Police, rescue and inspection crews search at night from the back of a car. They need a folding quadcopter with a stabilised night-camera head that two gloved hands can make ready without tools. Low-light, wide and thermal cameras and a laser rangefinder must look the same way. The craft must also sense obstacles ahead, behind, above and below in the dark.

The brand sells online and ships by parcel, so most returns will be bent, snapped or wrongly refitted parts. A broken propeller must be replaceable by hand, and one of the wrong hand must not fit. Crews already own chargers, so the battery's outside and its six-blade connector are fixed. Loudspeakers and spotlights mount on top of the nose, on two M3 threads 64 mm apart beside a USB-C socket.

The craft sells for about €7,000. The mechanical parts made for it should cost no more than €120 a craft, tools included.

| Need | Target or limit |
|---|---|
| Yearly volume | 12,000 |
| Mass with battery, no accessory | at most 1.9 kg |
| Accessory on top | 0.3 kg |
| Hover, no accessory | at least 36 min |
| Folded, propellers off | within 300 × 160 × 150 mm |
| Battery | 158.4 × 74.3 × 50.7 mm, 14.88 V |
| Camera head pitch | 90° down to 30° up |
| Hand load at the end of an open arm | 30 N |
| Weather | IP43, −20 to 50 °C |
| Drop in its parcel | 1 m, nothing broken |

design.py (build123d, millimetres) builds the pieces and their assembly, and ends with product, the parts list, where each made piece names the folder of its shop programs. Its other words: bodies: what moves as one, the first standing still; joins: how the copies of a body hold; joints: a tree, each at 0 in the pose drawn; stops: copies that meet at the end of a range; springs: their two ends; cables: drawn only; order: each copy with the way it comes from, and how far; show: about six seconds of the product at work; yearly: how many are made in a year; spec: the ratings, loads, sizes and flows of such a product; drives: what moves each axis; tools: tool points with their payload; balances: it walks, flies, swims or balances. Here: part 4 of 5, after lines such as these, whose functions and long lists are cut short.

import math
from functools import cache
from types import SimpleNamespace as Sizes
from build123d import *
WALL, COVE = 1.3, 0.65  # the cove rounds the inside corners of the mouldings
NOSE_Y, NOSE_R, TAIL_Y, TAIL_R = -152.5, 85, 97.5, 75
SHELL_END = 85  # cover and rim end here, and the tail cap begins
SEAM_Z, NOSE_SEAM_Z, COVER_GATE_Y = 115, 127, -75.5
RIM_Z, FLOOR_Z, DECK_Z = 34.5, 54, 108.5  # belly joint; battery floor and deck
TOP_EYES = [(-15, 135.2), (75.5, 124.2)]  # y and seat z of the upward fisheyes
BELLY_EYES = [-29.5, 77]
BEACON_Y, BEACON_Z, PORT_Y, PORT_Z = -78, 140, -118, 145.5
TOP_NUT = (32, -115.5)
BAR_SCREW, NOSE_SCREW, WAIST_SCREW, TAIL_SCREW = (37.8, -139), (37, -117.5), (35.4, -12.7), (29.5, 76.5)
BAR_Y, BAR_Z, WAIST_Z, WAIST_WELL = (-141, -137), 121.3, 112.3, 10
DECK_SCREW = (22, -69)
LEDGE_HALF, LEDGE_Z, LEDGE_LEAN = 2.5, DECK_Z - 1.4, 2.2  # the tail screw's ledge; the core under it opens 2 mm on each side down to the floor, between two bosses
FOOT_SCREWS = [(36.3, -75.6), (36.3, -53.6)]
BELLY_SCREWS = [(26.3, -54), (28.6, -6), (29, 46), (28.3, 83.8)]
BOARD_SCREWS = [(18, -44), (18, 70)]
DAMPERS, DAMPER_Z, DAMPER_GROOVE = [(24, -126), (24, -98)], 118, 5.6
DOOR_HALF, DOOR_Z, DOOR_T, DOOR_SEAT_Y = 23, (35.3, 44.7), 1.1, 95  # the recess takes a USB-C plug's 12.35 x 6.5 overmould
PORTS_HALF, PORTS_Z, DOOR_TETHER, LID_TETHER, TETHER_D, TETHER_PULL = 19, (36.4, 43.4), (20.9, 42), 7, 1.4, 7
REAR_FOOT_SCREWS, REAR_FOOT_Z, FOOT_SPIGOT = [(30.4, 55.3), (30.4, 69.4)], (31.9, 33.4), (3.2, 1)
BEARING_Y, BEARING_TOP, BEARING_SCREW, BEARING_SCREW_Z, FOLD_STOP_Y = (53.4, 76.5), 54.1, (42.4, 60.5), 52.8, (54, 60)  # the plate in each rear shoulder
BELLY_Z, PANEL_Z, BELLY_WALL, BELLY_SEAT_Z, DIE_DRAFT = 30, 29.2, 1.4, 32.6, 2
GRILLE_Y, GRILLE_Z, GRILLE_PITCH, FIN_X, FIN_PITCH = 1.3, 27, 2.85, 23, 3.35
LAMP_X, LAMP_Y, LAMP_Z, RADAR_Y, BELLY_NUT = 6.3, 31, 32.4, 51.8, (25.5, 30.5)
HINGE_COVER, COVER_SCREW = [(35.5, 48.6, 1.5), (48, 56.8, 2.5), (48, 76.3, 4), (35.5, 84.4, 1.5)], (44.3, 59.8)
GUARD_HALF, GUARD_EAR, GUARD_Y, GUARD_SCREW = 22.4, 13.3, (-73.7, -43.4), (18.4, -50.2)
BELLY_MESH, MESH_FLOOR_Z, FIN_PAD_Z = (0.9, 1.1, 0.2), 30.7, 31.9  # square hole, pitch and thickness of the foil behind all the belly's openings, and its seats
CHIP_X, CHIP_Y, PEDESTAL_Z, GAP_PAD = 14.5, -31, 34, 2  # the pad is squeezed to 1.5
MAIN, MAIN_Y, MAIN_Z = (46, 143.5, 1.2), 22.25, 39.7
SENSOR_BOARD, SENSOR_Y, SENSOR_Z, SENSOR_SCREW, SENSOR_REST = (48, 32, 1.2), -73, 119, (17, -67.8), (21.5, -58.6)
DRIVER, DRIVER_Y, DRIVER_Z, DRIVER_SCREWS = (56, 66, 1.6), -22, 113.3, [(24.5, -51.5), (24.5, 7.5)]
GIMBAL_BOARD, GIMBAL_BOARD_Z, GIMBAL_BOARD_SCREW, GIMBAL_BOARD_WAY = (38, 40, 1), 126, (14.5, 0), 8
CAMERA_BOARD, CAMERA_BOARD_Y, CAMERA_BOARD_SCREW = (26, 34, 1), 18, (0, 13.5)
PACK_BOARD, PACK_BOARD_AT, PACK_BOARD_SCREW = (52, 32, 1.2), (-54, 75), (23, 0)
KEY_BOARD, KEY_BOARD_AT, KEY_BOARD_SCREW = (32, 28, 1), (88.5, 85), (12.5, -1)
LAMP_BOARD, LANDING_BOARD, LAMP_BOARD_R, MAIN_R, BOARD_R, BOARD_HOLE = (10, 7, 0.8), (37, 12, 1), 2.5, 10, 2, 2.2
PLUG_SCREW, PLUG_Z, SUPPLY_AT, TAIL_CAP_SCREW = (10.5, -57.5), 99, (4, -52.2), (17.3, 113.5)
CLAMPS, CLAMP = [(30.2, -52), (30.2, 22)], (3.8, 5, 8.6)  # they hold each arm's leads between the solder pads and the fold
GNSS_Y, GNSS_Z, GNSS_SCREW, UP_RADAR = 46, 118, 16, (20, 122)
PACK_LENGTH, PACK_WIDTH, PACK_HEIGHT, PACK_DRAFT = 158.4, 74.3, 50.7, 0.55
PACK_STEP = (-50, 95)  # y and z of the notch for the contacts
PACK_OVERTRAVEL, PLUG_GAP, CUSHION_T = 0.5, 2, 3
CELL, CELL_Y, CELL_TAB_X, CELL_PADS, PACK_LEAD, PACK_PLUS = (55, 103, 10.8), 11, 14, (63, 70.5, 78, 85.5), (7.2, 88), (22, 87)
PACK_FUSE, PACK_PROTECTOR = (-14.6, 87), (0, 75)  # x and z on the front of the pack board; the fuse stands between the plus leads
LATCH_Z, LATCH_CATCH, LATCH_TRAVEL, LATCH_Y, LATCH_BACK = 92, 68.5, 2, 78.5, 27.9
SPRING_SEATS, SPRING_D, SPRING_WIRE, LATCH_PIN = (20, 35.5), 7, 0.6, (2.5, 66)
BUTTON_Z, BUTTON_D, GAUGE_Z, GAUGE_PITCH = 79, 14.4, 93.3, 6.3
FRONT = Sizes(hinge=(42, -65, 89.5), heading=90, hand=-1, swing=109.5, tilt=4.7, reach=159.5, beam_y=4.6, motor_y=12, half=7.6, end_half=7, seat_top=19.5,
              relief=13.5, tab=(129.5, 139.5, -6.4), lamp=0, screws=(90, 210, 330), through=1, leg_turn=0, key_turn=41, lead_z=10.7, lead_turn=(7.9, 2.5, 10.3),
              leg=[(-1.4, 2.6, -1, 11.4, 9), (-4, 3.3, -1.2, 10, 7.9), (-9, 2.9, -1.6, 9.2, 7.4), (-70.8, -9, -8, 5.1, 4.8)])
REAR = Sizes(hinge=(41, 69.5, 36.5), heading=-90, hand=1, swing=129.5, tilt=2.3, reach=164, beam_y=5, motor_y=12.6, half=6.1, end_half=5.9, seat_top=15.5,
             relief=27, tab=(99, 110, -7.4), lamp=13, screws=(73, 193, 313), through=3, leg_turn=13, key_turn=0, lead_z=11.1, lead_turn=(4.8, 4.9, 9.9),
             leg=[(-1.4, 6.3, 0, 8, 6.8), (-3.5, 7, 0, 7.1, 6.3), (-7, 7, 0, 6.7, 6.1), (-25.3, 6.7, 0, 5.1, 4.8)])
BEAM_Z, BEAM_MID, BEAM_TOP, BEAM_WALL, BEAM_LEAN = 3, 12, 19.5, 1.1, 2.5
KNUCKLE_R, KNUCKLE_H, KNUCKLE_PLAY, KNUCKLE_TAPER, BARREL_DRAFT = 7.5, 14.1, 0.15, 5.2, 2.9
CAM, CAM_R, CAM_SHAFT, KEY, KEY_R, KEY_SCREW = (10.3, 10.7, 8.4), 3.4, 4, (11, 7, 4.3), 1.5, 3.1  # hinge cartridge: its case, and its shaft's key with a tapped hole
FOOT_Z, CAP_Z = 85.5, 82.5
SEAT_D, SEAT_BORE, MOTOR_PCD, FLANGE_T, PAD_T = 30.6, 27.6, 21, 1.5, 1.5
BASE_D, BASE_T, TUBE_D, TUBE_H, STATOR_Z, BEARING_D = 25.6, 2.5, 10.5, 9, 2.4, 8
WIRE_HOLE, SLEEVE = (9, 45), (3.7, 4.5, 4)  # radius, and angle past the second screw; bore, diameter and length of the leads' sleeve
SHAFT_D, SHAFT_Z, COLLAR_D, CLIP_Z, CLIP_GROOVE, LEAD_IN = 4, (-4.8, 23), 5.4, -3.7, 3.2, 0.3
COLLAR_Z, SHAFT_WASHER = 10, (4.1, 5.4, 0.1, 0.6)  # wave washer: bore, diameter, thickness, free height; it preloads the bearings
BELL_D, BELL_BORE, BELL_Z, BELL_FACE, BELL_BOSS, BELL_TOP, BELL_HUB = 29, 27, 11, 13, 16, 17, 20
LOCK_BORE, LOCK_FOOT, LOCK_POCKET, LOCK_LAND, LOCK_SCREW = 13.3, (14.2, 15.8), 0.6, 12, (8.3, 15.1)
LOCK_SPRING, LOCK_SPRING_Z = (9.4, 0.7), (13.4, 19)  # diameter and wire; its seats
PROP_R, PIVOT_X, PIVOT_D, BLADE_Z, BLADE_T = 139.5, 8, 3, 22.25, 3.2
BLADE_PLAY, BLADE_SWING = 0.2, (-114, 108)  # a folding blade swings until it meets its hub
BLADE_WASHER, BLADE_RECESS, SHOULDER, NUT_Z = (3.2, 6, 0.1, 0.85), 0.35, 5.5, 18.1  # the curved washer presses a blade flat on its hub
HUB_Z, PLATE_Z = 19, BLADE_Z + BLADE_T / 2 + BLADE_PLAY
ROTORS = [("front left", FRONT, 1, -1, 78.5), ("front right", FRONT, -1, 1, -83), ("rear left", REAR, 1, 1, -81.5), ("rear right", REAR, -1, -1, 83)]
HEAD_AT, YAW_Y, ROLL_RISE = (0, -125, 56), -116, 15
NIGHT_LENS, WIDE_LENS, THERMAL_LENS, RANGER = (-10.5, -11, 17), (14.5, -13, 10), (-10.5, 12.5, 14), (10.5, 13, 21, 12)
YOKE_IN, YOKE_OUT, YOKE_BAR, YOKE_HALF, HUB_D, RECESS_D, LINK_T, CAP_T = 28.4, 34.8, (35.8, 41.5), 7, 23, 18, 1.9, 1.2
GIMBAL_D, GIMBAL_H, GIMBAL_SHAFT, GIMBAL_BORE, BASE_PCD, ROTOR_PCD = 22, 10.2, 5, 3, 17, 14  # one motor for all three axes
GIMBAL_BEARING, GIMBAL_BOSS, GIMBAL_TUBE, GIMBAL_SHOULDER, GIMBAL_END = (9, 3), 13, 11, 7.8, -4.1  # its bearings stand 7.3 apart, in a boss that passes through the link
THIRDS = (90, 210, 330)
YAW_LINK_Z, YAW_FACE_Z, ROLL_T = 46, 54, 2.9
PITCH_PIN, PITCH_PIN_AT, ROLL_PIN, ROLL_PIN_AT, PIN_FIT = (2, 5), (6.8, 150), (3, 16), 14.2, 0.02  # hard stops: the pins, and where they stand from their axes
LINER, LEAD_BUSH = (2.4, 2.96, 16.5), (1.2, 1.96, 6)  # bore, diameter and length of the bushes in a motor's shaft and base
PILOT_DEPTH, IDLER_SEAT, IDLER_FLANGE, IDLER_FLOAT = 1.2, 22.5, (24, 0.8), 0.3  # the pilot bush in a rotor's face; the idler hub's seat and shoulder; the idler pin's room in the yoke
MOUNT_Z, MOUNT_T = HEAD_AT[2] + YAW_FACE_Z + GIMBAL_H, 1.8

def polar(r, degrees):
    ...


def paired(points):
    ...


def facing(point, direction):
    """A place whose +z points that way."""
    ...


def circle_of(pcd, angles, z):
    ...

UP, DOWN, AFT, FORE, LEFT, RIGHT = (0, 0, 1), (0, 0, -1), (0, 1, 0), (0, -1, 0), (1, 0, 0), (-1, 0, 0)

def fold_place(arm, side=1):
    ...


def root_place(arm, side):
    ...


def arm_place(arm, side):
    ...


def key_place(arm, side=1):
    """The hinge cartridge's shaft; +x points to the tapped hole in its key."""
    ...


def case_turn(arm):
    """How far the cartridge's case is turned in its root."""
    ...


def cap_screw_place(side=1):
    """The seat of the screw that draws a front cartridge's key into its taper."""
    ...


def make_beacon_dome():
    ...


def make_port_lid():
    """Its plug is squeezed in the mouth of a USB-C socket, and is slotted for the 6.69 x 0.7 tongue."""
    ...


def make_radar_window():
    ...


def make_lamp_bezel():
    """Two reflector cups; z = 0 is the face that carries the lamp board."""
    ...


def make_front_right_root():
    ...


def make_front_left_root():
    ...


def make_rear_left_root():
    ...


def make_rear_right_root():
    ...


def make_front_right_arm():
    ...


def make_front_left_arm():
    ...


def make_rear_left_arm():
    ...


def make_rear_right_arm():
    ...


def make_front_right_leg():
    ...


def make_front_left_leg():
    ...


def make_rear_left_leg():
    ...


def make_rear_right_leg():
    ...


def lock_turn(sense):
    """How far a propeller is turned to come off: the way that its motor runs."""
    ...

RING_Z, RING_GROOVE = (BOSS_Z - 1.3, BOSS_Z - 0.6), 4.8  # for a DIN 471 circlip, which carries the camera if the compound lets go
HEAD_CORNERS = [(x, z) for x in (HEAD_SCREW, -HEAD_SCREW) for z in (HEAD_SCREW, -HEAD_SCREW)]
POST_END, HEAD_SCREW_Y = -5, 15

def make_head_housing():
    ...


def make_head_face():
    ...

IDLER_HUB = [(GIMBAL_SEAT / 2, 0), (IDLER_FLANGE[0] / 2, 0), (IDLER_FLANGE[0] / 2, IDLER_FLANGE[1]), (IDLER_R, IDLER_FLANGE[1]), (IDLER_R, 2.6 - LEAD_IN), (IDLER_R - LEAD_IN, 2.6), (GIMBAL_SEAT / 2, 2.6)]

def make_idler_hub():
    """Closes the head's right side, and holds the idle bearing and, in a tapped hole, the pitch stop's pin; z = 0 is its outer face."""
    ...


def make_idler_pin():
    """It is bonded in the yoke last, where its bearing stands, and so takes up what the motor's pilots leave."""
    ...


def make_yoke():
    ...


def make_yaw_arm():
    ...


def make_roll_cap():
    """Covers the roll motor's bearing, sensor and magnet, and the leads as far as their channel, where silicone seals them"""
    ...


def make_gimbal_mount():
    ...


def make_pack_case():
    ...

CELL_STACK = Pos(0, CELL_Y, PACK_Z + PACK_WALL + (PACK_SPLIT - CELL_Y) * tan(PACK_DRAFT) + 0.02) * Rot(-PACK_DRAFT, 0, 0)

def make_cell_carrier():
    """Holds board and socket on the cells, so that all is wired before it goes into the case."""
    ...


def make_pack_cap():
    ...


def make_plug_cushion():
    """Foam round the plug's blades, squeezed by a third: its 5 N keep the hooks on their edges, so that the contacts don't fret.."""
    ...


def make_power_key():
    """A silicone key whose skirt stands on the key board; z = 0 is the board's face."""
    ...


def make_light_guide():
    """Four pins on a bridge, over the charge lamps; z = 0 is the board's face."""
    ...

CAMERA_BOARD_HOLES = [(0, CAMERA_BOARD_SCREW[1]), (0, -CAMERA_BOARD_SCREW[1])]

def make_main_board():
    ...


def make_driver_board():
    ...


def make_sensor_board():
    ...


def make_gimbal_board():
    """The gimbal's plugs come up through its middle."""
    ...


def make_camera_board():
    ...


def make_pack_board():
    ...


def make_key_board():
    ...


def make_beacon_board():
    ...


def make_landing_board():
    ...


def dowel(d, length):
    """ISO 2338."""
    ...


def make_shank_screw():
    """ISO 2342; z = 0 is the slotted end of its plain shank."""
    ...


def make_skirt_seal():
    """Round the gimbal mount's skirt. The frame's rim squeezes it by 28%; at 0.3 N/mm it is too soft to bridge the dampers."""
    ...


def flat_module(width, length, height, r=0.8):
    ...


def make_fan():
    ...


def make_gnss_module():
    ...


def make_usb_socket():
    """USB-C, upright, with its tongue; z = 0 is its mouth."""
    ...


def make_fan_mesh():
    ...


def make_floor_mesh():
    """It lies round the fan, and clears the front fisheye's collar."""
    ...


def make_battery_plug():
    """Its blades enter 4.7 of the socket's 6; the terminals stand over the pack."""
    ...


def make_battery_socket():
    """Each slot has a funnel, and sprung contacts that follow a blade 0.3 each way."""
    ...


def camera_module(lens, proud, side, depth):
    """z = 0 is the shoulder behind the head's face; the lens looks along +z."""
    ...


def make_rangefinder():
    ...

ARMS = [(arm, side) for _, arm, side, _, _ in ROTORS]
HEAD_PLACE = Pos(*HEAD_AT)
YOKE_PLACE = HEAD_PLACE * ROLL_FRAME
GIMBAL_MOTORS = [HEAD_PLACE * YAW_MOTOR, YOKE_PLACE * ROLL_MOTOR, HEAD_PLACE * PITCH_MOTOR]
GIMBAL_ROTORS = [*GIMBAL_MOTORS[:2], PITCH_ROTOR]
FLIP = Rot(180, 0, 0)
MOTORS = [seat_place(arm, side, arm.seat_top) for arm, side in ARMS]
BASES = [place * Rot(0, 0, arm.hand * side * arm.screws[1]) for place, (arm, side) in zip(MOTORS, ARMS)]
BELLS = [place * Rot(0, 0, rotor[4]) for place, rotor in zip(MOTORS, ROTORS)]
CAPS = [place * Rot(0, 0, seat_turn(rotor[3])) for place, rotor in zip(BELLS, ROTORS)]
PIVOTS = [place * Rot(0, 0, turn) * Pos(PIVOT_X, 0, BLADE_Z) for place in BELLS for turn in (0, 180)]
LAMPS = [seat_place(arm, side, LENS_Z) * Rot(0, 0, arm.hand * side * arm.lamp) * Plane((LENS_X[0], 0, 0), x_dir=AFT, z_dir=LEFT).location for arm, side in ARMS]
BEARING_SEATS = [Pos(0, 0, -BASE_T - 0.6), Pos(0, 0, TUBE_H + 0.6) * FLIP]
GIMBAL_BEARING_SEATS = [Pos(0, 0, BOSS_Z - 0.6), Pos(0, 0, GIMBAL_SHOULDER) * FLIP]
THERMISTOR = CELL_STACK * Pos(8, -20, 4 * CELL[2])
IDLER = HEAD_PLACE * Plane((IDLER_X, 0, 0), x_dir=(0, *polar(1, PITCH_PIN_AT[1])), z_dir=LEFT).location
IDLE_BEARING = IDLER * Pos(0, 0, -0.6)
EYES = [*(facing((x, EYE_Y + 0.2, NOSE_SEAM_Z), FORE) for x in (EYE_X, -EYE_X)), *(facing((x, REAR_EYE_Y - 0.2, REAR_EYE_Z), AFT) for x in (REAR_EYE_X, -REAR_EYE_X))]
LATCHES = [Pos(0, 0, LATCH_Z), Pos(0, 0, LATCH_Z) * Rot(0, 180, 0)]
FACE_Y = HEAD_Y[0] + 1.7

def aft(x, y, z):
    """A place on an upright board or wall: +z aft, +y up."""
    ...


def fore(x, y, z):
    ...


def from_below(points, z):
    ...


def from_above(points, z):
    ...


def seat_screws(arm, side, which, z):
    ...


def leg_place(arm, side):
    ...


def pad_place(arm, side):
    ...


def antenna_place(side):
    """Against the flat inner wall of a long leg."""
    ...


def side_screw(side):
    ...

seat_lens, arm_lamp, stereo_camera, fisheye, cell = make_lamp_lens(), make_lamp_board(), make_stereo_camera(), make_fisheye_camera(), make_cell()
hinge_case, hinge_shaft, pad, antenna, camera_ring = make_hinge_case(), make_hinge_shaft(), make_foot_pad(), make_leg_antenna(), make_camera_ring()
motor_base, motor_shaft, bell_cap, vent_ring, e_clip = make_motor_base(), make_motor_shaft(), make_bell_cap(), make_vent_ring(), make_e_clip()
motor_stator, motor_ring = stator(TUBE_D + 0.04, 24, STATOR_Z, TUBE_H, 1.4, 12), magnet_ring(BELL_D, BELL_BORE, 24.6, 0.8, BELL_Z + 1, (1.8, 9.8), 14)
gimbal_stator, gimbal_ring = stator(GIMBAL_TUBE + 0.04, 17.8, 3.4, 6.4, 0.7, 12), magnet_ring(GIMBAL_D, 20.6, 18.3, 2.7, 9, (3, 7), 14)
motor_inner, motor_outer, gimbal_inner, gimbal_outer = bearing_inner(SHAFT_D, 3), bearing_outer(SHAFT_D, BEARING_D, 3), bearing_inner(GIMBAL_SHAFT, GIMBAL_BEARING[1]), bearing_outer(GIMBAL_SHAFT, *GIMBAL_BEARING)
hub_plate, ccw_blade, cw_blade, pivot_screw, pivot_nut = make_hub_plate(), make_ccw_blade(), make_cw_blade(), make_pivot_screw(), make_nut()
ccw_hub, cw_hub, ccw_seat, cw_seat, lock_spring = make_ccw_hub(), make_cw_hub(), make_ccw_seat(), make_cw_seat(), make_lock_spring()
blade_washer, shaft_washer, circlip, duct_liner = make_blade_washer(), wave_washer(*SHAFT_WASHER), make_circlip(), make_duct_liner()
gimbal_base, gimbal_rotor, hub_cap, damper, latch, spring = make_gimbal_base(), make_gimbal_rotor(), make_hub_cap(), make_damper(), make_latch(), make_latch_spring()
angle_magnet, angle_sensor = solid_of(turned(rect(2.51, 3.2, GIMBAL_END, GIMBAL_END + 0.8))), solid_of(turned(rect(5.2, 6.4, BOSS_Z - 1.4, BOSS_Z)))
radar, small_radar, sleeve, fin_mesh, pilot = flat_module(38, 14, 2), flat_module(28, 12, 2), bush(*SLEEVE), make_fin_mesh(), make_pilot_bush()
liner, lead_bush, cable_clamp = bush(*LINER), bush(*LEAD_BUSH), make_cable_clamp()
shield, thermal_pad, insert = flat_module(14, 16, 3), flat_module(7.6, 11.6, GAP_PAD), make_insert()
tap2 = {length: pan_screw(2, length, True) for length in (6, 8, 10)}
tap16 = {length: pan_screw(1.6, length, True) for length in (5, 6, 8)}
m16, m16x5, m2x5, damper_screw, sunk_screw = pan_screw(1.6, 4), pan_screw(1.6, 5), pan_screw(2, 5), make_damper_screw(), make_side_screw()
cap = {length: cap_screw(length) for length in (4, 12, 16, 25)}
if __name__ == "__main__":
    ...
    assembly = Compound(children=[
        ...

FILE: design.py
        Pos(0, PORT_Y, PORT_Z) * make_port_lid(),  # Port lid-1
        Pos(0, PORT_Y, PORT_Z - 0.05) * make_usb_socket(),  # USB socket-1
        Pos(0, BEACON_Y, BEACON_Z - 1) * make_beacon_dome(),  # Beacon dome-1
        Pos(0, RADAR_Y, PANEL_Z - 0.6) * make_radar_window(),  # Radar window-1
        Pos(0, LAMP_Y, LAMP_Z) * make_lamp_bezel(),  # Lamp bezel-1
        *[Pos(x, y, 134.8) * insert for x, y in paired([TOP_NUT])],  # Accessory nut
        *[place * stereo_camera for place in EYES],  # Stereo camera
        *[place * Pos(0, 0, -1.4) * camera_ring for place in EYES],  # Camera ring
        *[place * fisheye for place in [*(Pos(0, y, z - 1) for y, z in TOP_EYES), *(Pos(0, y, 28.8) * FLIP for y in BELLY_EYES)]],  # Fisheye camera
        *[place * radar for place in (Pos(0, *UP_RADAR), Pos(0, RADAR_Y, PANEL_Z + 0.6))],  # Radar
        *[place * small_radar for place in (fore(0, BAR_Y[0], NOSE_SEAM_Z), fore(0, 91, TAIL_CAP_SCREW[1]))],  # Small radar
        Pos(0, GRILLE_Y, GRILLE_Z + 1.3 + BELLY_MESH[2]) * make_fan(),  # Fan-1
        Pos(0, 0, GRILLE_Z + 1.3) * make_fan_mesh(),  # Fan mesh-1
        Pos(0, 0, MESH_FLOOR_Z) * make_floor_mesh(),  # Floor mesh-1
        *[place * fin_mesh for place in from_above([(FIN_X - 0.6, 0)], FIN_PAD_Z)],  # Fin mesh
        Pos(0, GNSS_Y, GNSS_Z) * make_gnss_module(),  # Satellite receiver-1
        Pos(0, GNSS_Y - 4, DECK_Z + WALL) * flat_module(18, 18, 6.5, 2),  # Inertial unit-1
        Pos() * make_battery_plug(),  # Battery plug-1
        aft(0, PACK_STEP[0] - PLUG_GAP, PLUG_Z) * make_plug_cushion(),  # Plug cushion-1
        Pos(0, MAIN_Y, MAIN_Z - MAIN[2]) * make_main_board(),  # Main board-1
        Pos(CHIP_X, CHIP_Y, MAIN_Z - MAIN[2] - 3) * shield,  # Processor module-1
        Pos(-CHIP_X, CHIP_Y, MAIN_Z - MAIN[2] - 3) * shield,  # Radio module-1
        *[Pos(x, CHIP_Y, MAIN_Z - MAIN[2] - 3 - GAP_PAD) * thermal_pad for x in (CHIP_X, -CHIP_X)],  # Thermal pad
        Pos(0, DRIVER_Y, DRIVER_Z) * make_driver_board(),  # Driver board-1
        *[place * cable_clamp for place in from_above(CLAMPS, DECK_Z + WALL)],  # Cable clamp
        Pos(0, SENSOR_Y, SENSOR_Z) * make_sensor_board(),  # Sensor board-1
        *[place * Pos(0, 0, -LAMP_BOARD[2]) * arm_lamp for place in LAMPS],  # Lamp board
        Pos(0, BEACON_Y, BEACON_Z - 1 - LAMP_BOARD[2]) * make_beacon_board(),  # Beacon board-1
        Pos(0, LAMP_Y, LAMP_Z + LANDING_BOARD[2]) * FLIP * make_landing_board(),  # Landing board-1
        # Arms
        arm_place(FRONT, 1) * make_front_left_root(),  # Front left root-1
        arm_place(FRONT, -1) * make_front_right_root(),  # Front right root-1
        arm_place(REAR, 1) * make_rear_left_root(),  # Rear left root-1
        arm_place(REAR, -1) * make_rear_right_root(),  # Rear right root-1
        arm_place(FRONT, 1) * make_front_left_arm(),  # Front left arm-1
        arm_place(FRONT, -1) * make_front_right_arm(),  # Front right arm-1
        arm_place(REAR, 1) * make_rear_left_arm(),  # Rear left arm-1
        arm_place(REAR, -1) * make_rear_right_arm(),  # Rear right arm-1
        leg_place(FRONT, 1) * make_front_left_leg(),  # Front left leg-1
        leg_place(FRONT, -1) * make_front_right_leg(),  # Front right leg-1
        leg_place(REAR, 1) * make_rear_left_leg(),  # Rear left leg-1
        leg_place(REAR, -1) * make_rear_right_leg(),  # Rear right leg-1
        *[pad_place(arm, side) * pad for arm, side in ARMS],  # Foot pad
        *[antenna_place(side) * antenna for side in (1, -1)],  # Leg antenna
        *[place * seat_lens for place in LAMPS],  # Lamp lens
        *[root_place(arm, side) * Rot(0, 0, arm.hand * side * case_turn(arm)) * hinge_case for arm, side in ARMS],  # Hinge case
        *[key_place(arm, side) * hinge_shaft for arm, side in ARMS],  # Hinge shaft
        # Rotors
        *[place * motor_base for place in BASES],  # Motor base
        *[place * Pos(*polar(WIRE_HOLE[0], arm.hand * side * WIRE_HOLE[1]), -BASE_T - 1) * sleeve for place, (arm, side) in zip(BASES, ARMS)],  # Lead sleeve
        *[place * motor_stator for place in BASES],  # Motor stator
        *[place * seat * motor_outer for place in BASES for seat in BEARING_SEATS],  # Motor bearing outer
        *[place * seat * motor_inner for place in BELLS for seat in BEARING_SEATS],  # Motor bearing inner
        *[place * motor_shaft for place in BELLS],  # Motor shaft
        *[place * Pos(0, 0, CLIP_Z) * e_clip for place in BELLS],  # Shaft clip
        *[place * Pos(0, 0, (TUBE_H + 0.6 + COLLAR_Z - SHAFT_WASHER[3]) / 2) * shaft_washer for place in BELLS],  # Shaft washer
        *[place * bell_cap for place in CAPS],  # Bell cap
        *[place * motor_ring for place in BELLS],  # Motor magnet ring
        *[place * Pos(0, 0, BELL_TOP - 4) * vent_ring for place in CAPS],  # Vent ring
        *[place * Pos(0, 0, BELL_TOP - 2) * vent_ring for place in CAPS],  # Top ring
        *[BELLS[k] * cw_seat for k in (0, 3)],  # CW seat
        *[BELLS[k] * ccw_seat for k in (1, 2)],  # CCW seat
        *[place * Pos(*p) * m16 for place in CAPS for p in circle_of(2 * LOCK_SCREW[0], (0, 180), LOCK_SCREW[1])],  # Seat screw
        *[place * Pos(0, 0, LOCK_SPRING_Z[0]) * lock_spring for place in BELLS],  # Lock spring
        *[BELLS[k] * cw_hub for k in (0, 3)],  # CW hub
        *[BELLS[k] * ccw_hub for k in (1, 2)],  # CCW hub
        *[place * Pos(0, 0, PLATE_Z) * hub_plate for place in BELLS],  # Hub plate
        *[PIVOTS[k] * cw_blade for k in (0, 1, 6, 7)],  # CW blade
        *[PIVOTS[k] * ccw_blade for k in (2, 3, 4, 5)],  # CCW blade
        *[place * Pos(0, 0, BLADE_T / 2 - BLADE_RECESS) * blade_washer for place in PIVOTS],  # Blade washer
        *[place * Pos(0, 0, NUT_Z + 1.6 + SHOULDER - BLADE_Z) * pivot_screw for place in PIVOTS],  # Pivot screw
        *[place * Pos(0, 0, NUT_Z - BLADE_Z) * Rot(0, 0, 30) * pivot_nut for place in PIVOTS],  # Pivot nut
        # Gimbal
        Pos() * make_gimbal_mount(),  # Gimbal mount-1
        Pos(0, YAW_Y) * make_skirt_seal(),  # Skirt seal-1
        *[place * damper for place in from_above(DAMPERS, DAMPER_Z)],  # Damper
        Pos(0, YAW_Y, GIMBAL_BOARD_Z) * make_gimbal_board(),  # Gimbal board-1
        HEAD_PLACE * make_yaw_arm(),  # Yaw arm-1
        YOKE_PLACE * make_roll_cap(),  # Roll cap-1
        YOKE_PLACE * make_yoke(),  # Yoke-1
        HEAD_PLACE * make_head_housing(),  # Head housing-1
        HEAD_PLACE * make_head_face(),  # Head face-1
        *[place * gimbal_base for place in GIMBAL_MOTORS],  # Gimbal motor base
        *[place * gimbal_stator for place in GIMBAL_MOTORS],  # Gimbal stator
        *[place * angle_sensor for place in GIMBAL_MOTORS],  # Angle sensor
        *[place * gimbal_rotor for place in GIMBAL_ROTORS],  # Gimbal rotor
        *[place * Pos(0, 0, GIMBAL_H - PILOT_DEPTH) * pilot for place in GIMBAL_ROTORS],  # Pilot bush
        *[place * gimbal_ring for place in GIMBAL_ROTORS],  # Gimbal magnet ring
        *[place * Pos(0, 0, RING_Z[1] - 0.6) * circlip for place in GIMBAL_ROTORS],  # Gimbal circlip
        *[place * angle_magnet for place in GIMBAL_ROTORS],  # Angle magnet
        *[place * gimbal_outer for place in [*(motor * seat for motor in GIMBAL_MOTORS for seat in GIMBAL_BEARING_SEATS), IDLE_BEARING]],  # Gimbal bearing outer
        *[place * gimbal_inner for place in [*(motor * seat for motor in GIMBAL_MOTORS for seat in GIMBAL_BEARING_SEATS), IDLE_BEARING]],  # Gimbal bearing inner
        *[place * Pos(0, 0, GIMBAL_END - 0.2) * liner for place in GIMBAL_MOTORS],  # Cable bush
        *[place * Pos(0, -BASE_PCD / 2, 2.4 - LEAD_BUSH[2]) * lead_bush for place in GIMBAL_MOTORS],  # Lead bush
        IDLER * make_idler_hub(),  # Idler hub-1
        IDLER * Pos(PITCH_PIN_AT[0], 0, IDLER_HUB[-1][1] - PITCH_PIN[1]) * make_shank_screw(),  # Pitch stop pin-1
        GIMBAL_MOTORS[1] * Pos(0, -ROLL_PIN_AT, -3.4) * dowel(*ROLL_PIN),  # Roll stop pin-1
        HEAD_PLACE * facing((-YOKE_IN - LINK_T, 0, 0), LEFT) * make_idler_pin(),  # Idler pin-1
        *[place * hub_cap for place in (HEAD_PLACE * Pos(0, YAW_Y - HEAD_AT[1], YAW_LINK_Z), YOKE_PLACE * aft(0, YOKE_BAR[0], 0), YOKE_PLACE * facing((YOKE_OUT, 0, 0), RIGHT), YOKE_PLACE * facing((-YOKE_OUT, 0, 0), LEFT))],  # Hub cap
        HEAD_PLACE * fore(NIGHT_LENS[0], FACE_Y, NIGHT_LENS[1]) * camera_module(NIGHT_LENS[2], 4.3, 18.6, 34),  # Night camera-1
        HEAD_PLACE * fore(WIDE_LENS[0], FACE_Y, WIDE_LENS[1]) * camera_module(WIDE_LENS[2], 2.8, 12, 9),  # Wide camera-1
        HEAD_PLACE * fore(THERMAL_LENS[0], FACE_Y, THERMAL_LENS[1]) * camera_module(THERMAL_LENS[2], 1.9, 16, 26),  # Thermal camera-1
        HEAD_PLACE * fore(RANGER[0], FACE_Y, RANGER[1]) * make_rangefinder(),  # Rangefinder-1
        HEAD_PLACE * fore(0, CAMERA_BOARD_Y, 0) * make_camera_board(),  # Camera board-1
        HEAD_PLACE * aft(0, CAMERA_BOARD_Y, 0) * shield,  # Image module-1
        HEAD_PLACE * aft(0, CAMERA_BOARD_Y + 3, 0) * flat_module(12, 12, 4),  # Head pad-1
        # Battery
        Pos() * make_pack_case(),  # Battery case-1
        Pos() * make_pack_cap(),  # Battery cap-1
        Pos() * make_battery_socket(),  # Battery socket-1
        *[CELL_STACK * Pos(0, 0, k * CELL[2]) * cell for k in range(4)],  # Cell
        Pos() * make_cell_carrier(),  # Cell carrier-1
        THERMISTOR * flat_module(3.6, 12, 0.5),  # Cell thermistor-1
        facing((-LATCH_PIN[1] / 2, LATCH_Y, LATCH_Z), LEFT) * dowel(*LATCH_PIN),  # Latch pin-1
        aft(0, *PACK_BOARD_AT) * make_pack_board(),  # Pack board-1
        fore(PACK_FUSE[0], PACK_BOARD_AT[0], PACK_FUSE[1]) * flat_module(9.5, 5, 2, 0.3),  # Pack fuse-1
        fore(PACK_PROTECTOR[0], PACK_BOARD_AT[0], PACK_PROTECTOR[1]) * flat_module(3, 4, 0.8, 0.2),  # Pack protector-1
        aft(0, KEY_BOARD_AT[0] - KEY_BOARD[2], KEY_BOARD_AT[1]) * make_key_board(),  # Key board-1
        aft(0, KEY_BOARD_AT[0], BUTTON_Z) * make_power_key(),  # Power key-1
        aft(0, KEY_BOARD_AT[0], GAUGE_Z) * make_light_guide(),  # Light guide-1

        *[place * latch for place in LATCHES],  # Latch
        *[place * facing((SPRING_SEATS[0], LATCH_Y, 0), LEFT) * spring for place in LATCHES],  # Latch spring
        # Screws
        *[place * tap2[8] for place in from_below(BELLY_SCREWS, BELLY_SEAT_Z)],  # Belly screw
        *[place * tap2[8] for place in from_below([NOSE_SCREW], 118)],  # Nose screw
        *[place * tap16[8] for place in from_below([WAIST_SCREW], WAIST_Z)],  # Waist screw
        *[place * tap2[8] for place in from_below([TAIL_SCREW], LEDGE_Z)],  # Tail screw
        *[place * m16 for place in from_below([BAR_SCREW], 120)],  # Bar screw
        *[place * tap2[10] for place in from_below(FOOT_SCREWS[1:], FOOT_Z)],  # Foot screw
        *[place * tap2[10] for place in from_below(FOOT_SCREWS[:1], CAP_Z + 1.7)],  # Hinge screw
        *[cap_screw_place(side) * FLIP * m16 for side in (1, -1)],  # Cap screw
        *[place * tap2[8] for place in from_below(REAR_FOOT_SCREWS, REAR_FOOT_Z[1])],  # Rear foot screw
        *[place * tap16[5] for place in from_below([BEARING_SCREW], BEARING_SCREW_Z)],  # Bearing plate screw
        *[place * tap2[6] for place in from_above([SENSOR_SCREW], SENSOR_Z + SENSOR_BOARD[2])],  # Sensor board screw
        *[place * m2x5 for place in from_below([COVER_SCREW], BELLY_Z - 0.4)],  # Cover screw
        *[place * m2x5 for place in from_below([GUARD_SCREW], BELLY_Z + 0.6)],  # Guard screw
        *[place * tap2[6] for place in from_below(BOARD_SCREWS, MAIN_Z - MAIN[2])],  # Main board screw
        *[place * tap2[6] for place in from_above(DRIVER_SCREWS, DRIVER_Z + DRIVER[2])],  # Driver board screw
        *[place * tap2[6] for place in from_above([DECK_SCREW], DECK_Z + WALL)],  # Deck screw
        *[place * m2x5 for place in from_above([PLUG_SCREW], DECK_Z + WALL)],  # Plug screw
        *[place * tap16[5] for place in from_above([(GNSS_SCREW, GNSS_Y)], GNSS_Z + 1.2)],  # Receiver screw
        *[fore(x, SHELL_END - 2.4, z) * tap16[6] for x, z in paired([TAIL_CAP_SCREW])],  # Tail cap screw
        *[place * damper_screw for place in from_above(DAMPERS, DAMPER_Z + 6)],  # Damper screw
        *[place * m16 for place in from_above([(GIMBAL_BOARD_SCREW[0], YAW_Y)], GIMBAL_BOARD_Z + GIMBAL_BOARD[2])],  # Gimbal board screw
        *[place * Pos(*p) * FLIP * m16 for place, t in zip(GIMBAL_MOTORS[::2], (MOUNT_T, LINK_T)) for p in circle_of(BASE_PCD, THIRDS, -t)],  # Gimbal base screw
        *[GIMBAL_MOTORS[1] * Pos(*p) * FLIP * m16x5 for p in circle_of(BASE_PCD, THIRDS, -ROLL_T)],  # Roll base screw
        *[place * Pos(*p) * m16 for place in GIMBAL_ROTORS for p in circle_of(ROTOR_PCD, THIRDS, GIMBAL_H + LINK_T)],  # Gimbal rotor screw
        *[HEAD_PLACE * aft(x, HEAD_SCREW_Y, z) * cap[25] for x, z in HEAD_CORNERS],  # Head screw
        *[HEAD_PLACE * fore(x, CAMERA_BOARD_Y - CAMERA_BOARD[2], z) * m16 for x, z in CAMERA_BOARD_HOLES],  # Camera board screw
        *[fore(x, *PACK_BOARD_AT) * tap2[6] for x, _ in paired([PACK_BOARD_SCREW])],  # Pack board screw
        *[fore(x, KEY_BOARD_AT[0] - KEY_BOARD[2], KEY_BOARD_AT[1] + z) * tap16[5] for x, z in paired([KEY_BOARD_SCREW])],  # Key board screw
        *[place * cap[16] for side in (1, -1) for place in seat_screws(FRONT, side, slice(1), BEAM_Z + 0.6)],  # Front leg screw
        *[place * cap[4] for side in (1, -1) for place in seat_screws(FRONT, side, slice(1, 3), FRONT.seat_top - BASE_T - FLANGE_T)],  # Front motor screw
        *[place * cap[12] for side in (1, -1) for place in seat_screws(REAR, side, slice(3), BEAM_Z + 0.6)],  # Rear motor screw
        *[side_screw(side) * sunk_screw for side in (1, -1)],  # Side screw
    ])


# ---- The product
def copies(name, first, last=None):
    return [f"{name}-{k}" for k in range(first, (last or first) + 1)]


def point(place, x=0, y=0, z=0):
    return [round(v, 3) for v in (place * Pos(x, y, z)).position]


def way(place, x=0, y=0, z=1):
    return [round(v, 5) for v in (place * Pos(x, y, z)).position - place.position]


def put(names, direction=None, travel=40):
    return {"put": [names] if isinstance(names, str) else names, **({"from": list(direction), "travel": travel} if direction else {})}


def group(name, *steps):
    return {"group": name, "steps": list(steps)}


def made(name, material, finish, folder=None, **more):
    return {name: {"folder": folder or name.lower().replace(" ", "_"), "material": material, "finish": finish, **more}}


def bought(name, what, finish, material=None, grams=None, **more):
    return {name: {"bought": what, "finish": finish, **({"material": material, "grams": grams} if material else {}), **more}}


def thread(d, pitch, start, end, male=False):
    return {"male": male, "d": d, "pitch": pitch, "from": list(start), "to": list(end)}


GREY, BLACK, METAL, GUNMETAL = "#b4b8ba plastic", "#303133 plastic", "#a9a8a4 paint", "#6a6965 paint"
NYLON, ALLOY, CAST = "PA6-GF30", "aluminium 6061-T6", "aluminium A380"
CARTRIDGE = "cam torque hinge cartridge 10.3 x 10.7 x 13 with disc springs, detents at 0 and 180 deg, 1.4 N m"
TITLES = [rotor[0].capitalize() for rotor in ROTORS]
pieces = {}
for entry in [
    made("Frame", NYLON, GREY), made("Top cover", "PC-ABS", GREY), made("Tail cap", "PC-ABS", GREY), made("Deck", NYLON, BLACK), made("Belly plate", CAST, METAL),
    made("Gimbal guard", "PC-ABS", "#b0afac plastic"), made("Vision bar", CAST, "aluminium"), made("Tail door", "rubber EPDM", "#a6aaac rubber"), made("Port lid", "rubber EPDM", "#b4b8ba rubber"),
    *(made(f"{side} hinge {part}", material, finish) for side in ("Left", "Right") for part, material, finish in (("foot", NYLON, GREY), ("cap", "PC-ABS", GREY), ("cover", "PC-ABS", "#b0afac plastic"))),
    *(made(f"{side} {part}", NYLON, GREY) for side in ("Left", "Right") for part in ("rear foot", "bearing plate")), made("Duct liner", "PC V0", BLACK), made("Riser liner", "PC V0", BLACK),
    made("Beacon dome", "PC", "clear"), made("Lamp lens", "PC", "clear"), made("Radar window", "PC-ABS", "#b0afac plastic"), made("Lamp bezel", "PC-ABS", "chrome"), made("Camera ring", "PC-ABS", "#e8682c plastic"),
    *(made(f"{title} {part}", NYLON, GREY) for title in TITLES for part in ("root", "arm", "leg")), made("Foot pad", "rubber EPDM", "#b4b8ba rubber"),
    made("Motor base", ALLOY, "black anodised aluminium"), made("Motor shaft", "stainless steel 420", "stainless steel"), made("Bell cap", ALLOY, "black anodised aluminium"),
    made("Vent ring", NYLON, BLACK), made("Top ring", NYLON, "#f0783c plastic", "vent_ring"), made("Hub plate", NYLON, BLACK),
    *(made(f"{hand} {part}", NYLON, BLACK) for hand in ("CW", "CCW") for part in ("seat", "hub")), made("Lock spring", "stainless steel 304", "stainless steel"),
    made("CW blade", NYLON, "#3e4040 plastic"), made("CCW blade", NYLON, "#3e4040 plastic"),
    made("Gimbal mount", CAST, METAL), made("Damper", "silicone", "black rubber"), made("Yaw arm", CAST, "#3a3a3a paint"), made("Yoke", CAST, GUNMETAL), made("Head housing", CAST, METAL), made("Head face", CAST, METAL),
    made("Gimbal motor base", ALLOY, "black anodised aluminium"), made("Gimbal rotor", ALLOY, "black anodised aluminium"), made("Idler hub", ALLOY, "aluminium"),
    made("Idler pin", "stainless steel 303", "stainless steel"), made("Pilot bush", "stainless steel 303", "stainless steel"), made("Hub cap", "PC-ABS", "#6a6965 plastic"), made("Roll cap", "PC-ABS", "#3a3a3a plastic"),
    made("Battery case", "PC-ABS V0", GREY), made("Battery cap", "PC-ABS V0", GREY), made("Latch", "acetal (POM)", GREY), made("Latch spring", "stainless steel 304", "stainless steel"),
    made("Plug cushion", "foam", "black rubber"), made("Cell carrier", "PC-ABS V0", BLACK), made("Power key", "silicone", "#b4b8ba rubber"), made("Light guide", "PC", "clear"),
    *(made(f"{name} board", "FR4", "black") for name in ("Main", "Sensor", "Driver", "Gimbal", "Camera", "Pack", "Key")), *(made(f"{name} board", "FR4", "white") for name in ("Lamp", "Beacon", "Landing")),
    *(bought(f"{name} mesh", "perforated foil, 0.9 holes, self-adhesive", BLACK, "PET", 0.1) for name in ("Vent", "Fan", "Floor", "Fin")),
    bought("Skirt seal", "open-cell foam tape 10 x 4, self-adhesive", "black rubber", "foam", 0.1), bought("Cell thermistor", "film thermistor 10k NTC on leads, self-adhesive", "#b5762c plastic", "polyimide", 0.1),
    bought("Image module", "image processor module under a shield can, four sensor ports, 5 V 2 W", "stainless steel", "stainless steel", 2.5), bought("Head pad", "thermal gap pad 4 mm, 6 W/mK", "#7f8fa0 rubber", "silicone", 1.3),
    bought("Latch pin", "ground pin 2.5 x 66", "stainless steel", "stainless steel", 2.5), bought("Gimbal circlip", "circlip for a 5 mm shaft, 0.6 thick", "blackened steel", "spring steel", 0.05),
    bought("Blade washer", "curved spring washer 3.2 x 6 x 0.1, 0.85 free", "stainless steel", "spring steel", 0.02, flexible=True), bought("Pivot nut", "ISO4032 M2", "stainless steel"),
    bought("Shaft washer", "wave washer 4.1 x 5.4 x 0.1, 0.6 free", "stainless steel", "spring steel", 0.01, flexible=True),
    bought("USB socket", "USB-C socket, upright, on a flex lead", "stainless steel", "stainless steel", 1), bought("Accessory nut", "INSERT M3x4", "brass"),
    bought("Stereo camera", "global-shutter camera module, 60 x 80 deg, 3.3 V 0.2 W", "#23262a plastic", "glass", 1.6), bought("Fisheye camera", "fisheye camera module, 190 deg, 3.3 V 0.2 W", "#141418 plastic", "glass", 2.6),
    bought("Radar", "60 GHz radar module 38 x 14 x 2, 3.3 V 0.5 W", "green", "FR4", 2), bought("Small radar", "60 GHz radar module 28 x 12 x 2, 3.3 V 0.5 W", "green", "FR4", 1.5),
    bought("Fan", "fan 25 x 25 x 7, 5 V 0.6 W", BLACK, "PBT", 5), bought("Satellite receiver", "GNSS receiver with 25 mm patch antenna and compass, 3.3 V 0.2 W", "#c99a6b plastic", "ceramic", 14),
    bought("Inertial unit", "inertial unit with barometer on soft mounts, 3.3 V 0.1 W", "aluminium", "aluminium", 7),
    bought("Battery plug", "blade battery plug, 6 poles, 60 A", BLACK, "PBT", 6, threads=[thread(2, 0.4, (x, y, DECK_Z), (x, y, DECK_Z - 5)) for x, y in paired([PLUG_SCREW])]),
    bought("Battery socket", "blade battery socket, 6 poles, 60 A", BLACK, "PBT", 3),
    bought("Processor module", "vision processor module under a shield can, 5 V 5 W", "stainless steel", "stainless steel", 2.5), bought("Radio module", "radio module under a shield can, 0.9 to 5.8 GHz, 5 V 2 W", "stainless steel", "stainless steel", 2.5),
    bought("Thermal pad", "thermal gap pad 2 mm, 6 W/mK", "#7f8fa0 rubber", "silicone", 0.4), bought("Leg antenna", "printed dipole antenna, 0.9 to 5.8 GHz", "green", "FR4", 0.6),
    # Seven disc springs 8 x 4.2 x 0.4 press its cam with 120 to 210 N; the flanks stand at 50 deg on a radius of 3.9, and lift 0.45 in 5.5 deg. It presses an open arm on its stop
    # with 0.6 N m and lets go at 1.4, three times the 0.45 N m of a rotor's drag and a hard turn. Between the detents 0.2 N m of friction hold a folded arm
    bought("Hinge case", CARTRIDGE, "steel", "steel", 3.7),
    bought("Hinge shaft", CARTRIDGE, "steel", "steel", 3, threads=[thread(1.6, 0.35, *((KEY_SCREW, 0, z - KNUCKLE_PLAY - KEY[2]) for z in (0, 3.6)))]),
    bought("Motor stator", "frameless brushless motor 2407, 12 slots 14 poles, 900 rpm/V, 14.8 V 220 W", "copper", "copper", 24),
    bought("Motor magnet ring", "frameless brushless motor 2407, 12 slots 14 poles, 900 rpm/V, 14.8 V 220 W", "#1b1b1c paint", "steel", 12.5),
    bought("Gimbal stator", "frameless gimbal motor 1803, 12 slots 14 poles, 12 V 6 W", "copper", "copper", 4.5), bought("Gimbal magnet ring", "frameless gimbal motor 1803, 12 slots 14 poles, 12 V 6 W", "#2a2a2b paint", "steel", 3.8),
    *(bought(f"Motor bearing {ring}", "flanged ball bearing MF84ZZ, 4 x 8 x 3", "steel", "steel", grams) for ring, grams in (("outer", 0.45), ("inner", 0.2))),
    *(bought(f"Gimbal bearing {ring}", "flanged ball bearing MF95ZZ, 5 x 9 x 3", "steel", "steel", grams) for ring, grams in (("outer", 0.45), ("inner", 0.2))),
    bought("Angle sensor", "Hall angle sensor ring, 3.3 V", "green", "FR4", 0.1), bought("Angle magnet", "ring magnet 6.4 x 5 x 0.8, magnetised across", "steel", "steel", 0.1),
    bought("Shaft clip", "DIN6799 3.2", "blackened steel"), bought("Lead sleeve", "silicone cable sleeve 3.7 x 4.5 x 4", "black rubber", "silicone", 0.03),
    bought("Cable bush", "silicone cable sleeve 2.4 x 3 x 16.5", "black rubber", "silicone", 0.04), bought("Lead bush", "silicone cable sleeve 1.2 x 2 x 6", "black rubber", "silicone", 0.01),
    bought("Cable clamp", "adhesive cable clamp for three leads of 1.7", BLACK, "nylon PA66", 0.1), bought("Roll stop pin", "ISO2338 3x16", "stainless steel"),
    bought("Pitch stop pin", "slotted headless screw with shank M2 x 5, to ISO 2342", "stainless steel", "stainless steel", 0.1, threads=[thread(2, 0.4, (0, 0, PITCH_PIN[1] - IDLER_HUB[-1][1]), (0, 0, PITCH_PIN[1]), True)]),
    bought("Pivot screw", "shoulder screw 3 x 5.5, M2", "stainless steel", "steel", 0.45, threads=[thread(2, 0.4, (0, 0, -SHOULDER), (0, 0, -SHOULDER - 1.8), True)]),
    bought("Night camera", "low-light camera module 2.3 MP, 52 deg, 5 V 1 W", "#1c1a14 plastic", "glass", 28), bought("Wide camera", "wide camera module 50 MP, 85 deg, 5 V 0.6 W", "#141418 plastic", "glass", 4),
    bought("Thermal camera", "thermal camera core 640 x 512, 9.1 mm lens, 5 V 0.7 W", "#39402f plastic", "aluminium", 19), bought("Rangefinder", "laser rangefinder module 1200 m, 5 V 0.8 W", "#23262a plastic", "aluminium", 13),
    bought("Cell", "lithium polymer pouch cell 3.72 V 8070 mAh", "aluminium", "aluminium", 112),
    bought("Pack fuse", "three-terminal fuse 60 A with heater for four cells, 9.5 x 5 x 2", "#d8d4c8 plastic", "ceramic", 0.3),
    bought("Pack protector", "second-level overvoltage protector for four cells, 3 x 4 x 0.8", BLACK, "FR4", 0.03),
    bought("Damper screw", "washer-head thread-forming screw 2 x 5", "blackened steel", "steel", 0.3, threads=[thread(2, -0.9, (0, 0, 0), (0, 0, -5), True)]),
    bought("Side screw", "countersunk thread-forming screw 1.6 x 5", "blackened steel", "steel", 0.1, threads=[thread(1.6, -0.7, (0, 0, -0.8), (0, 0, -5), True)]),
    *(bought(f"{name} screw", size, "blackened steel") for size, names in {
        "TAPPING 2x10": ["Foot", "Hinge"], "TAPPING 2x8": ["Belly", "Nose", "Tail", "Rear foot"], "TAPPING 2x6": ["Main board", "Sensor board", "Pack board", "Driver board", "Deck"],
        "TAPPING 1.6x8": ["Waist"], "TAPPING 1.6x6": ["Tail cap"], "TAPPING 1.6x5": ["Receiver", "Key board", "Bearing plate"],
        "ISO7045 M1.6x4": ["Bar", "Cap", "Seat", "Gimbal board", "Gimbal base", "Gimbal rotor", "Camera board"], "ISO7045 M1.6x5": ["Roll base"], "ISO7045 M2x5": ["Cover", "Plug", "Guard"],
        "ISO4762 M2x25": ["Head"], "ISO4762 M2x16": ["Front leg"], "ISO4762 M2x12": ["Rear motor"], "ISO4762 M2x4": ["Front motor"]}.items() for name in names),
]:
    pieces.update(entry)

BLADES = [*copies("CW blade", 1, 2), *copies("CCW blade", 1, 4), *copies("CW blade", 3, 4)]
bodies, joins, joints, stops, drives, arm_steps, prop_steps = {"fuselage": ["Frame-1"]}, [], [], [], [], [], []
FOLDED = {}  # rotor and blade angles at which an arm is folded
for k, (name, arm, side, sense, blade_angle) in enumerate(ROTORS):
    n, title, hand, front, motor = k + 1, TITLES[k], arm.hand * side, arm is FRONT, MOTORS[k]
    one = lambda piece: f"{piece}-{n}"
    two = lambda piece: copies(piece, 2 * n - 1, 2 * n)
    root_copy, beam_copy, leg_copy = (f"{title} {part}-1" for part in ("root", "arm", "leg"))
    outer, inner, blades = two("Motor bearing outer"), two("Motor bearing inner"), BLADES[2 * k:2 * k + 2]
    seat, hub = (f"{'CCW' if sense > 0 else 'CW'} {part}-{k // 2 + 1}" for part in ("seat", "hub"))
    hidden, long = (two("Front motor screw"), [one("Front leg screw")]) if front else ([], copies("Rear motor screw", 3 * k - 5, 3 * k - 3))
    bodies[f"{name} arm"] = [root_copy, beam_copy, leg_copy, *map(one, ("Foot pad", "Lamp lens", "Lamp board", "Hinge case", "Motor base", "Lead sleeve", "Motor stator")), *outer, *hidden, *long,
                             *([one("Leg antenna"), one("Side screw")] if front else [])]
    bodies[f"{name} rotor"] = [*map(one, ("Bell cap", "Motor shaft", "Shaft clip", "Motor magnet ring", "Vent ring", "Top ring", "Shaft washer", "Lock spring", "Hub plate")), *inner, seat, hub,
                               *two("Seat screw"), *two("Pivot screw"), *two("Pivot nut"), *two("Blade washer")]
    joins += [[root_copy, beam_copy, "glue"], [one("Foot pad"), leg_copy, "glue"], [one("Lamp lens"), beam_copy, "glue"], [one("Lamp board"), one("Lamp lens"), "glue"],
              [one("Motor stator"), one("Motor base"), "glue"], [one("Lead sleeve"), one("Motor base"), "glue"], [one("Motor shaft"), one("Bell cap"), "press"], [one("Motor magnet ring"), one("Bell cap"), "glue"],
              [one("Vent ring"), one("Bell cap"), "glue"], [one("Top ring"), one("Vent ring"), "glue"], [one("Shaft clip"), one("Motor shaft"), "snap"],
              *([ring, one("Motor base"), "press"] for ring in outer), *([ring, one("Motor shaft"), "glue"] for ring in inner), [one("Lock spring"), one("Bell cap"), "press"], *([[one("Leg antenna"), leg_copy, "glue"]] if front else [])]
    FOLDED[name] = {f"{name} rotor": hand * (90 - 16) - blade_angle + (180 if hand * (90 - 16) - blade_angle < -90 else 0)}
    swing_in = -1 if (FOLDED[name][f"{name} rotor"] + blade_angle) % 360 > 180 else 1
    FOLDED[name].update({f"{name} blade 1": swing_in * 88, f"{name} blade 2": -swing_in * 88})
    fold = fold_place(arm, side)
    first = {**FOLDED[name], **({f"rear {name.split()[1]} fold": REAR.swing} if front else {})}
    joints += [{"name": f"{name} fold", "type": "hinge", "on": "fuselage", "moves": f"{name} arm", "at": point(fold, z=3), "axis": way(fold, z=-hand), "range": [0, arm.swing],
                "after": first, "holds_by": [one("Hinge case"), one("Hinge shaft")], "lifted": True},
               {"name": f"{name} rotor", "type": "hinge", "on": f"{name} arm", "moves": f"{name} rotor", "at": point(motor, z=4), "axis": way(motor)}]
    stops += [{"joint": f"{name} fold", "at": at, "between": [root_copy, stop]} for at, stop in ((0, "Frame-1"), (arm.swing, "Frame-1" if front else f"{name.split()[1].capitalize()} bearing plate-1"))]
    for j, blade in enumerate(blades):
        bodies[f"{name} blade {j + 1}"] = [blade]
        # Its washer holds a blade with 4 N mm, against 2.7 of its weight; the hover's spin straightens it to within 0.4 deg
        joints.append({"name": f"{name} blade {j + 1}", "type": "hinge", "on": f"{name} rotor", "moves": f"{name} blade {j + 1}", "at": point(PIVOTS[2 * k + j]), "axis": way(motor),
                       "range": sorted(sense * a for a in BLADE_SWING), "holds_by": [two("Blade washer")[j], blade]})
        stops += [{"joint": f"{name} blade {j + 1}", "at": sense * a, "between": [blade, hub]} for a in BLADE_SWING]
    # 900 rpm/V gives 0.0106 N m an ampere: 12 A for good, which is 80% of the motor's 220 W at full voltage, and 19 A at the peak. With the payload a front rotor hovers at 0.11
    drives.append({"joint": f"{name} rotor", "by": [one("Motor stator"), one("Motor magnet ring")], "rated": 0.125, "peak": 0.2, "speed": 42000, "brake": False})
    up, down = way(motor), way(motor, z=-1)
    arm_steps += [
        group(f"{name} bell", put(one("Bell cap")), put(one("Motor shaft"), down), put(one("Motor magnet ring"), down), put(one("Shaft washer"), down), put(one("Vent ring"), up), put(one("Top ring"), up),
              put(seat, up), put(two("Seat screw"), up), put(one("Lock spring"), up)),
        group(f"{name} propeller", put(hub), put(two("Pivot nut"), down), put(blades, up), put(two("Blade washer"), up), put(one("Hub plate"), up), put(two("Pivot screw"), up)),
        group(f"{name} motor", put(one("Motor base")), put([outer[0], inner[0]], down), put([outer[1], inner[1]], up), put(one("Lead sleeve"), down), put(one("Motor stator"), up), put(f"@{name} bell", up),
              put(one("Shaft clip"), way(BELLS[k], -1, 0, 0))),
        group(f"{name} lamp", put(one("Lamp lens")), put(one("Lamp board"), way(LAMPS[k], z=-1))),
        group(f"{name} leg", put(leg_copy), put(one("Foot pad"), down), *([put(one("Leg antenna"), way(antenna_place(side)), 90)] if front else [])),
        group(f"{name} hinge", put([one("Hinge case"), one("Hinge shaft")])),
        group(f"{name} arm", put(beam_copy), put(f"@{name} motor", up), *([put(hidden, down)] if front else []), put(f"@{name} lamp", way(LAMPS[k])), put(f"@{name} leg", down),
              put(long, down), *([put(one("Side screw"), way(side_screw(side)))] if front else []), put(root_copy, way(motor, -1, 0, 0)), put(f"@{name} hinge", way(fold, z=-1))),
    ]
    prop_steps.append({**put(f"@{name} propeller", up), "turn": {"at": point(motor), "axis": up, "angle": lock_turn(sense)}})
for joint in joints[:8:4]:
    joint["after"] = {**FOLDED[joint["name"].replace("front", "rear")[:-5]], **joint["after"]}

gimbal_steps, fixed, turning = [], [], []
BASE_SCREWS = [copies("Gimbal base screw", 1, 3), copies("Roll base screw", 1, 3), copies("Gimbal base screw", 4, 6)]
for k, (name, place) in enumerate(zip(("yaw", "roll", "pitch"), GIMBAL_MOTORS)):
    one = lambda piece: f"{piece}-{k + 1}"
    outer, inner = (copies(f"Gimbal bearing {ring}", 2 * k + 1, 2 * k + 2) for ring in ("outer", "inner"))
    fixed.append([*map(one, ("Gimbal motor base", "Gimbal stator", "Angle sensor", "Lead bush")), *outer, *BASE_SCREWS[k]])
    turning.append([*map(one, ("Gimbal rotor", "Gimbal magnet ring", "Gimbal circlip", "Angle magnet", "Pilot bush", "Cable bush")), *inner, *copies("Gimbal rotor screw", 3 * k + 1, 3 * k + 3)])
    joins += [[one("Gimbal stator"), one("Gimbal motor base"), "glue"], [one("Angle sensor"), one("Gimbal motor base"), "glue"], [one("Gimbal magnet ring"), one("Gimbal rotor"), "glue"],
              [one("Gimbal circlip"), one("Gimbal rotor"), "snap"], [one("Angle magnet"), one("Gimbal rotor"), "glue"], [one("Cable bush"), one("Gimbal rotor"), "glue"], [one("Lead bush"), one("Gimbal motor base"), "glue"],
              [one("Pilot bush"), one("Gimbal rotor"), "glue"], *([ring, one("Gimbal motor base"), "press"] for ring in outer), *([ring, one("Gimbal rotor"), "glue"] for ring in inner)]
    drives.append({"joint": f"gimbal {name}", "by": [one("Gimbal stator"), one("Gimbal magnet ring")], "rated": 0.011, "peak": 0.02, "speed": 200, "brake": False})
    up, down = way(place), way(place, z=-1)
    gimbal_steps += [group(f"{name} rotor", put(one("Gimbal rotor")), put(one("Gimbal magnet ring"), down)),
                     group(f"{name} motor", put(one("Gimbal motor base")), put([outer[0], inner[0]], down), put([outer[1], inner[1]], up), put(one("Gimbal stator"), up),
                           put([one("Angle sensor"), one("Lead bush")], down), put(f"@{name} rotor", up), put(one("Gimbal circlip"), down), put(one("Angle magnet"), down))]
SENSORS = ["Night camera-1", "Wide camera-1", "Thermal camera-1", "Rangefinder-1"]
BELLY_MESHES = ["Fan mesh-1", "Floor mesh-1", *copies("Fin mesh", 1, 2)]
ROLL_AFT, ROLL_FORE = way(YOKE_PLACE, 0, 1, 0), way(YOKE_PLACE, 0, -1, 0)
bodies.update({
    "yaw arm": ["Yaw arm-1", "Hub cap-1", "Roll cap-1", "Roll stop pin-1", *turning[0], *fixed[1]],
    "yoke": ["Yoke-1", "Idler pin-1", "Gimbal bearing inner-7", *copies("Hub cap", 2, 4), *turning[1], *turning[2]],
    "head": ["Head housing-1", "Head face-1", "Idler hub-1", "Pitch stop pin-1", "Gimbal bearing outer-7", "Camera board-1", "Image module-1", "Head pad-1", *SENSORS, *fixed[2], *copies("Head screw", 1, 4), *copies("Camera board screw", 1, 2)],
    "battery": ["Battery case-1", "Battery cap-1", "Battery socket-1", "Pack board-1", "Pack fuse-1", "Pack protector-1", "Key board-1", "Power key-1", "Light guide-1", "Cell carrier-1", "Cell thermistor-1", "Latch pin-1", *copies("Cell", 1, 4), *copies("Latch spring", 1, 2),
                *copies("Pack board screw", 1, 2), *copies("Key board screw", 1, 2)],
    "left latch": ["Latch-1"], "right latch": ["Latch-2"], "port lid": ["Port lid-1"], "tail door": ["Tail door-1"],
})
joints += [
    # The gimbal's ranges are its controller's; its hard stops lie 2 to 8 deg past them and are not listed
    {"name": "gimbal yaw", "type": "hinge", "on": "fuselage", "moves": "yaw arm", "at": point(GIMBAL_MOTORS[0], z=4), "axis": list(UP), "range": [-45, 45]},
    {"name": "gimbal roll", "type": "hinge", "on": "yaw arm", "moves": "yoke", "at": point(GIMBAL_MOTORS[1], z=4), "axis": ROLL_AFT, "range": [-45, 45]},
    {"name": "gimbal pitch", "type": "hinge", "on": "yoke", "moves": "head", "at": point(GIMBAL_MOTORS[2], z=4), "axis": list(RIGHT), "range": [-135, 45]},
    {"name": "battery", "type": "slide", "on": "fuselage", "moves": "battery", "at": [0, 20, 80], "axis": list(AFT), "range": [0, PACK_LENGTH], "comes_out": True,
     "after": {"left latch": LATCH_TRAVEL, "right latch": LATCH_TRAVEL}, "holds_by": ["Latch-1", "Frame-1"]},
    *({"name": f"{name} latch", "type": "slide", "on": "battery", "moves": f"{name} latch", "at": point(place, 32, LATCH_Y), "axis": way(place, -1, 0, 0), "range": [0, LATCH_TRAVEL]}
      for name, place in zip(("left", "right"), LATCHES)),
    # The two rubber covers stick in their openings, and are pulled out to the end of their tethers, on which they swing aside
    {"name": "port lid", "type": "slide", "on": "fuselage", "moves": "port lid", "at": [0, PORT_Y, PORT_Z], "axis": list(UP), "range": [0, TETHER_PULL], "loose": True, "holds_by": ["Port lid-1", "USB socket-1"]},
    {"name": "tail door", "type": "slide", "on": "fuselage", "moves": "tail door", "at": [0, TAIL_Y - 1, sum(DOOR_Z) / 2], "axis": list(AFT), "range": [0, TETHER_PULL], "loose": True, "holds_by": ["Tail door-1", "Frame-1"]},
]
stops += [{"joint": f"{name} latch", "at": at, "between": [f"Latch-{k + 1}", "Battery cap-1"]} for k, name in enumerate(("left", "right")) for at in (0, LATCH_TRAVEL)]

joins += [
    *([f"Accessory nut-{n}", "Top cover-1", "press"] for n in (1, 2)),  # knurled, and set with heat
    ["USB socket-1", "Top cover-1", "glue"], *([f"Cable clamp-{n}", "Deck-1", "glue"] for n in range(1, 5)),
    ["Beacon dome-1", "Top cover-1", "glue"], ["Beacon board-1", "Beacon dome-1", "glue"], ["Landing board-1", "Belly plate-1", "glue"], ["Lamp bezel-1", "Belly plate-1", "glue"],
    *([f"Stereo camera-{n}", "Vision bar-1" if n < 3 else "Tail cap-1", "glue"] for n in range(1, 5)), *([f"Camera ring-{n}", f"Stereo camera-{n}", "glue"] for n in range(1, 5)),
    *([f"Fisheye camera-{n}", "Top cover-1" if n < 3 else "Belly plate-1", "glue"] for n in range(1, 5)),
    ["Small radar-1", "Vision bar-1", "glue"], ["Radar-1", "Deck-1", "glue"], ["Radar-2", "Radar window-1", "glue"], ["Small radar-2", "Tail cap-1", "glue"], ["Radar window-1", "Belly plate-1", "glue"],
    ["Fan-1", "Fan mesh-1", "glue"], *([mesh, "Belly plate-1", "glue"] for mesh in BELLY_MESHES), ["Inertial unit-1", "Deck-1", "glue"], ["Processor module-1", "Main board-1", "solder"], ["Radio module-1", "Main board-1", "solder"],
    ["Image module-1", "Camera board-1", "solder"], ["Head pad-1", "Image module-1", "glue"], ["Vent mesh-1", "Frame-1", "glue"], *([liner, "Frame-1", "glue"] for liner in (*copies("Duct liner", 1, 2), "Riser liner-1")),
    ["Cell carrier-1", "Cell-2", "glue"], ["Battery socket-1", "Cell carrier-1", "glue"], ["Cell thermistor-1", "Cell-4", "glue"], ["Latch pin-1", "Battery cap-1", "glue"],
    ["Pack fuse-1", "Pack board-1", "solder"], ["Pack protector-1", "Pack board-1", "solder"],
    ["Plug cushion-1", "Battery plug-1", "glue"], ["Thermal pad-1", "Processor module-1", "glue"], ["Thermal pad-2", "Radio module-1", "glue"],
    ["Hub cap-1", "Yaw arm-1", "glue"], *([f"Hub cap-{n}", "Yoke-1", "glue"] for n in (2, 3, 4)), ["Idler pin-1", "Yoke-1", "glue"], ["Idler hub-1", "Head housing-1", "glue"],
    ["Gimbal bearing inner-7", "Idler pin-1", "glue"], ["Roll cap-1", "Yaw arm-1", "glue"], ["Skirt seal-1", "Gimbal mount-1", "glue"], ["Roll stop pin-1", "Yaw arm-1", "press"],
    ["Gimbal bearing outer-7", "Idler hub-1", "press"], *([sensor, "Head face-1", "glue"] for sensor in SENSORS),
    ["Battery cap-1", "Battery case-1", "weld"], ["Battery socket-1", "Battery case-1", "glue"], ["Cell-1", "Battery case-1", "glue"], *([f"Cell-{n + 1}", f"Cell-{n}", "glue"] for n in (1, 2, 3)),
]

order = [
    *arm_steps, *gimbal_steps,
    group("head face", put("Head face-1"), put(SENSORS, AFT, 60)),
    group("idler", put("Idler hub-1"), put(["Gimbal bearing outer-7", "Gimbal bearing inner-7"], RIGHT)),
    group("camera board", put("Camera board-1"), put("Image module-1", AFT), put("Head pad-1", AFT)),
    group("head", put("Head housing-1"), put("@camera board", FORE, 60), put(copies("Camera board screw", 1, 2), FORE, 60), put("@pitch motor", LEFT),
          # The sensors' leads are long enough to be latched in their sockets while the face lies beside the housing
          put(BASE_SCREWS[2], RIGHT, 70), put("@idler", RIGHT), put("@head face", FORE, 60), put(copies("Head screw", 1, 4), AFT, 50)),
    group("yaw arm", put("Yaw arm-1"), put("Roll stop pin-1", ROLL_AFT), put("@yaw motor", UP), put("Pilot bush-1", DOWN), put([*copies("Gimbal rotor screw", 1, 3), "Cable bush-1"], DOWN, 70)),
    group("gimbal", put("Yoke-1"), put("@roll motor", ROLL_AFT), put("Pilot bush-2", ROLL_FORE), put([*copies("Gimbal rotor screw", 4, 6), "Cable bush-2"], ROLL_FORE, 70), put("@head", ROLL_FORE, 70),
          put("Pilot bush-3", LEFT), put([*copies("Gimbal rotor screw", 7, 9), "Cable bush-3"], LEFT), put(["Idler pin-1", "Pitch stop pin-1"], RIGHT),
          put("@yaw arm", ROLL_AFT, 100), put(BASE_SCREWS[1], ROLL_AFT),
          # The leads are threaded through the three shafts with their contacts bare, and clicked into their plugs; only then are the wells capped
          put("Roll cap-1", ROLL_AFT), put("Hub cap-3", LEFT), put("Hub cap-4", RIGHT), {"put": ["Hub cap-2"], "path": [[2 * v for v in ROLL_FORE], way(YOKE_PLACE, 0, 0, -50)]}, {"put": ["Hub cap-1"], "path": [[0, 0, -3], [0, -60, 0]]}),
    group("gimbal mount", put("Gimbal mount-1"), put("Skirt seal-1", DOWN), put(["Damper-1", "Damper-3"], LEFT), put(["Damper-2", "Damper-4"], RIGHT)),
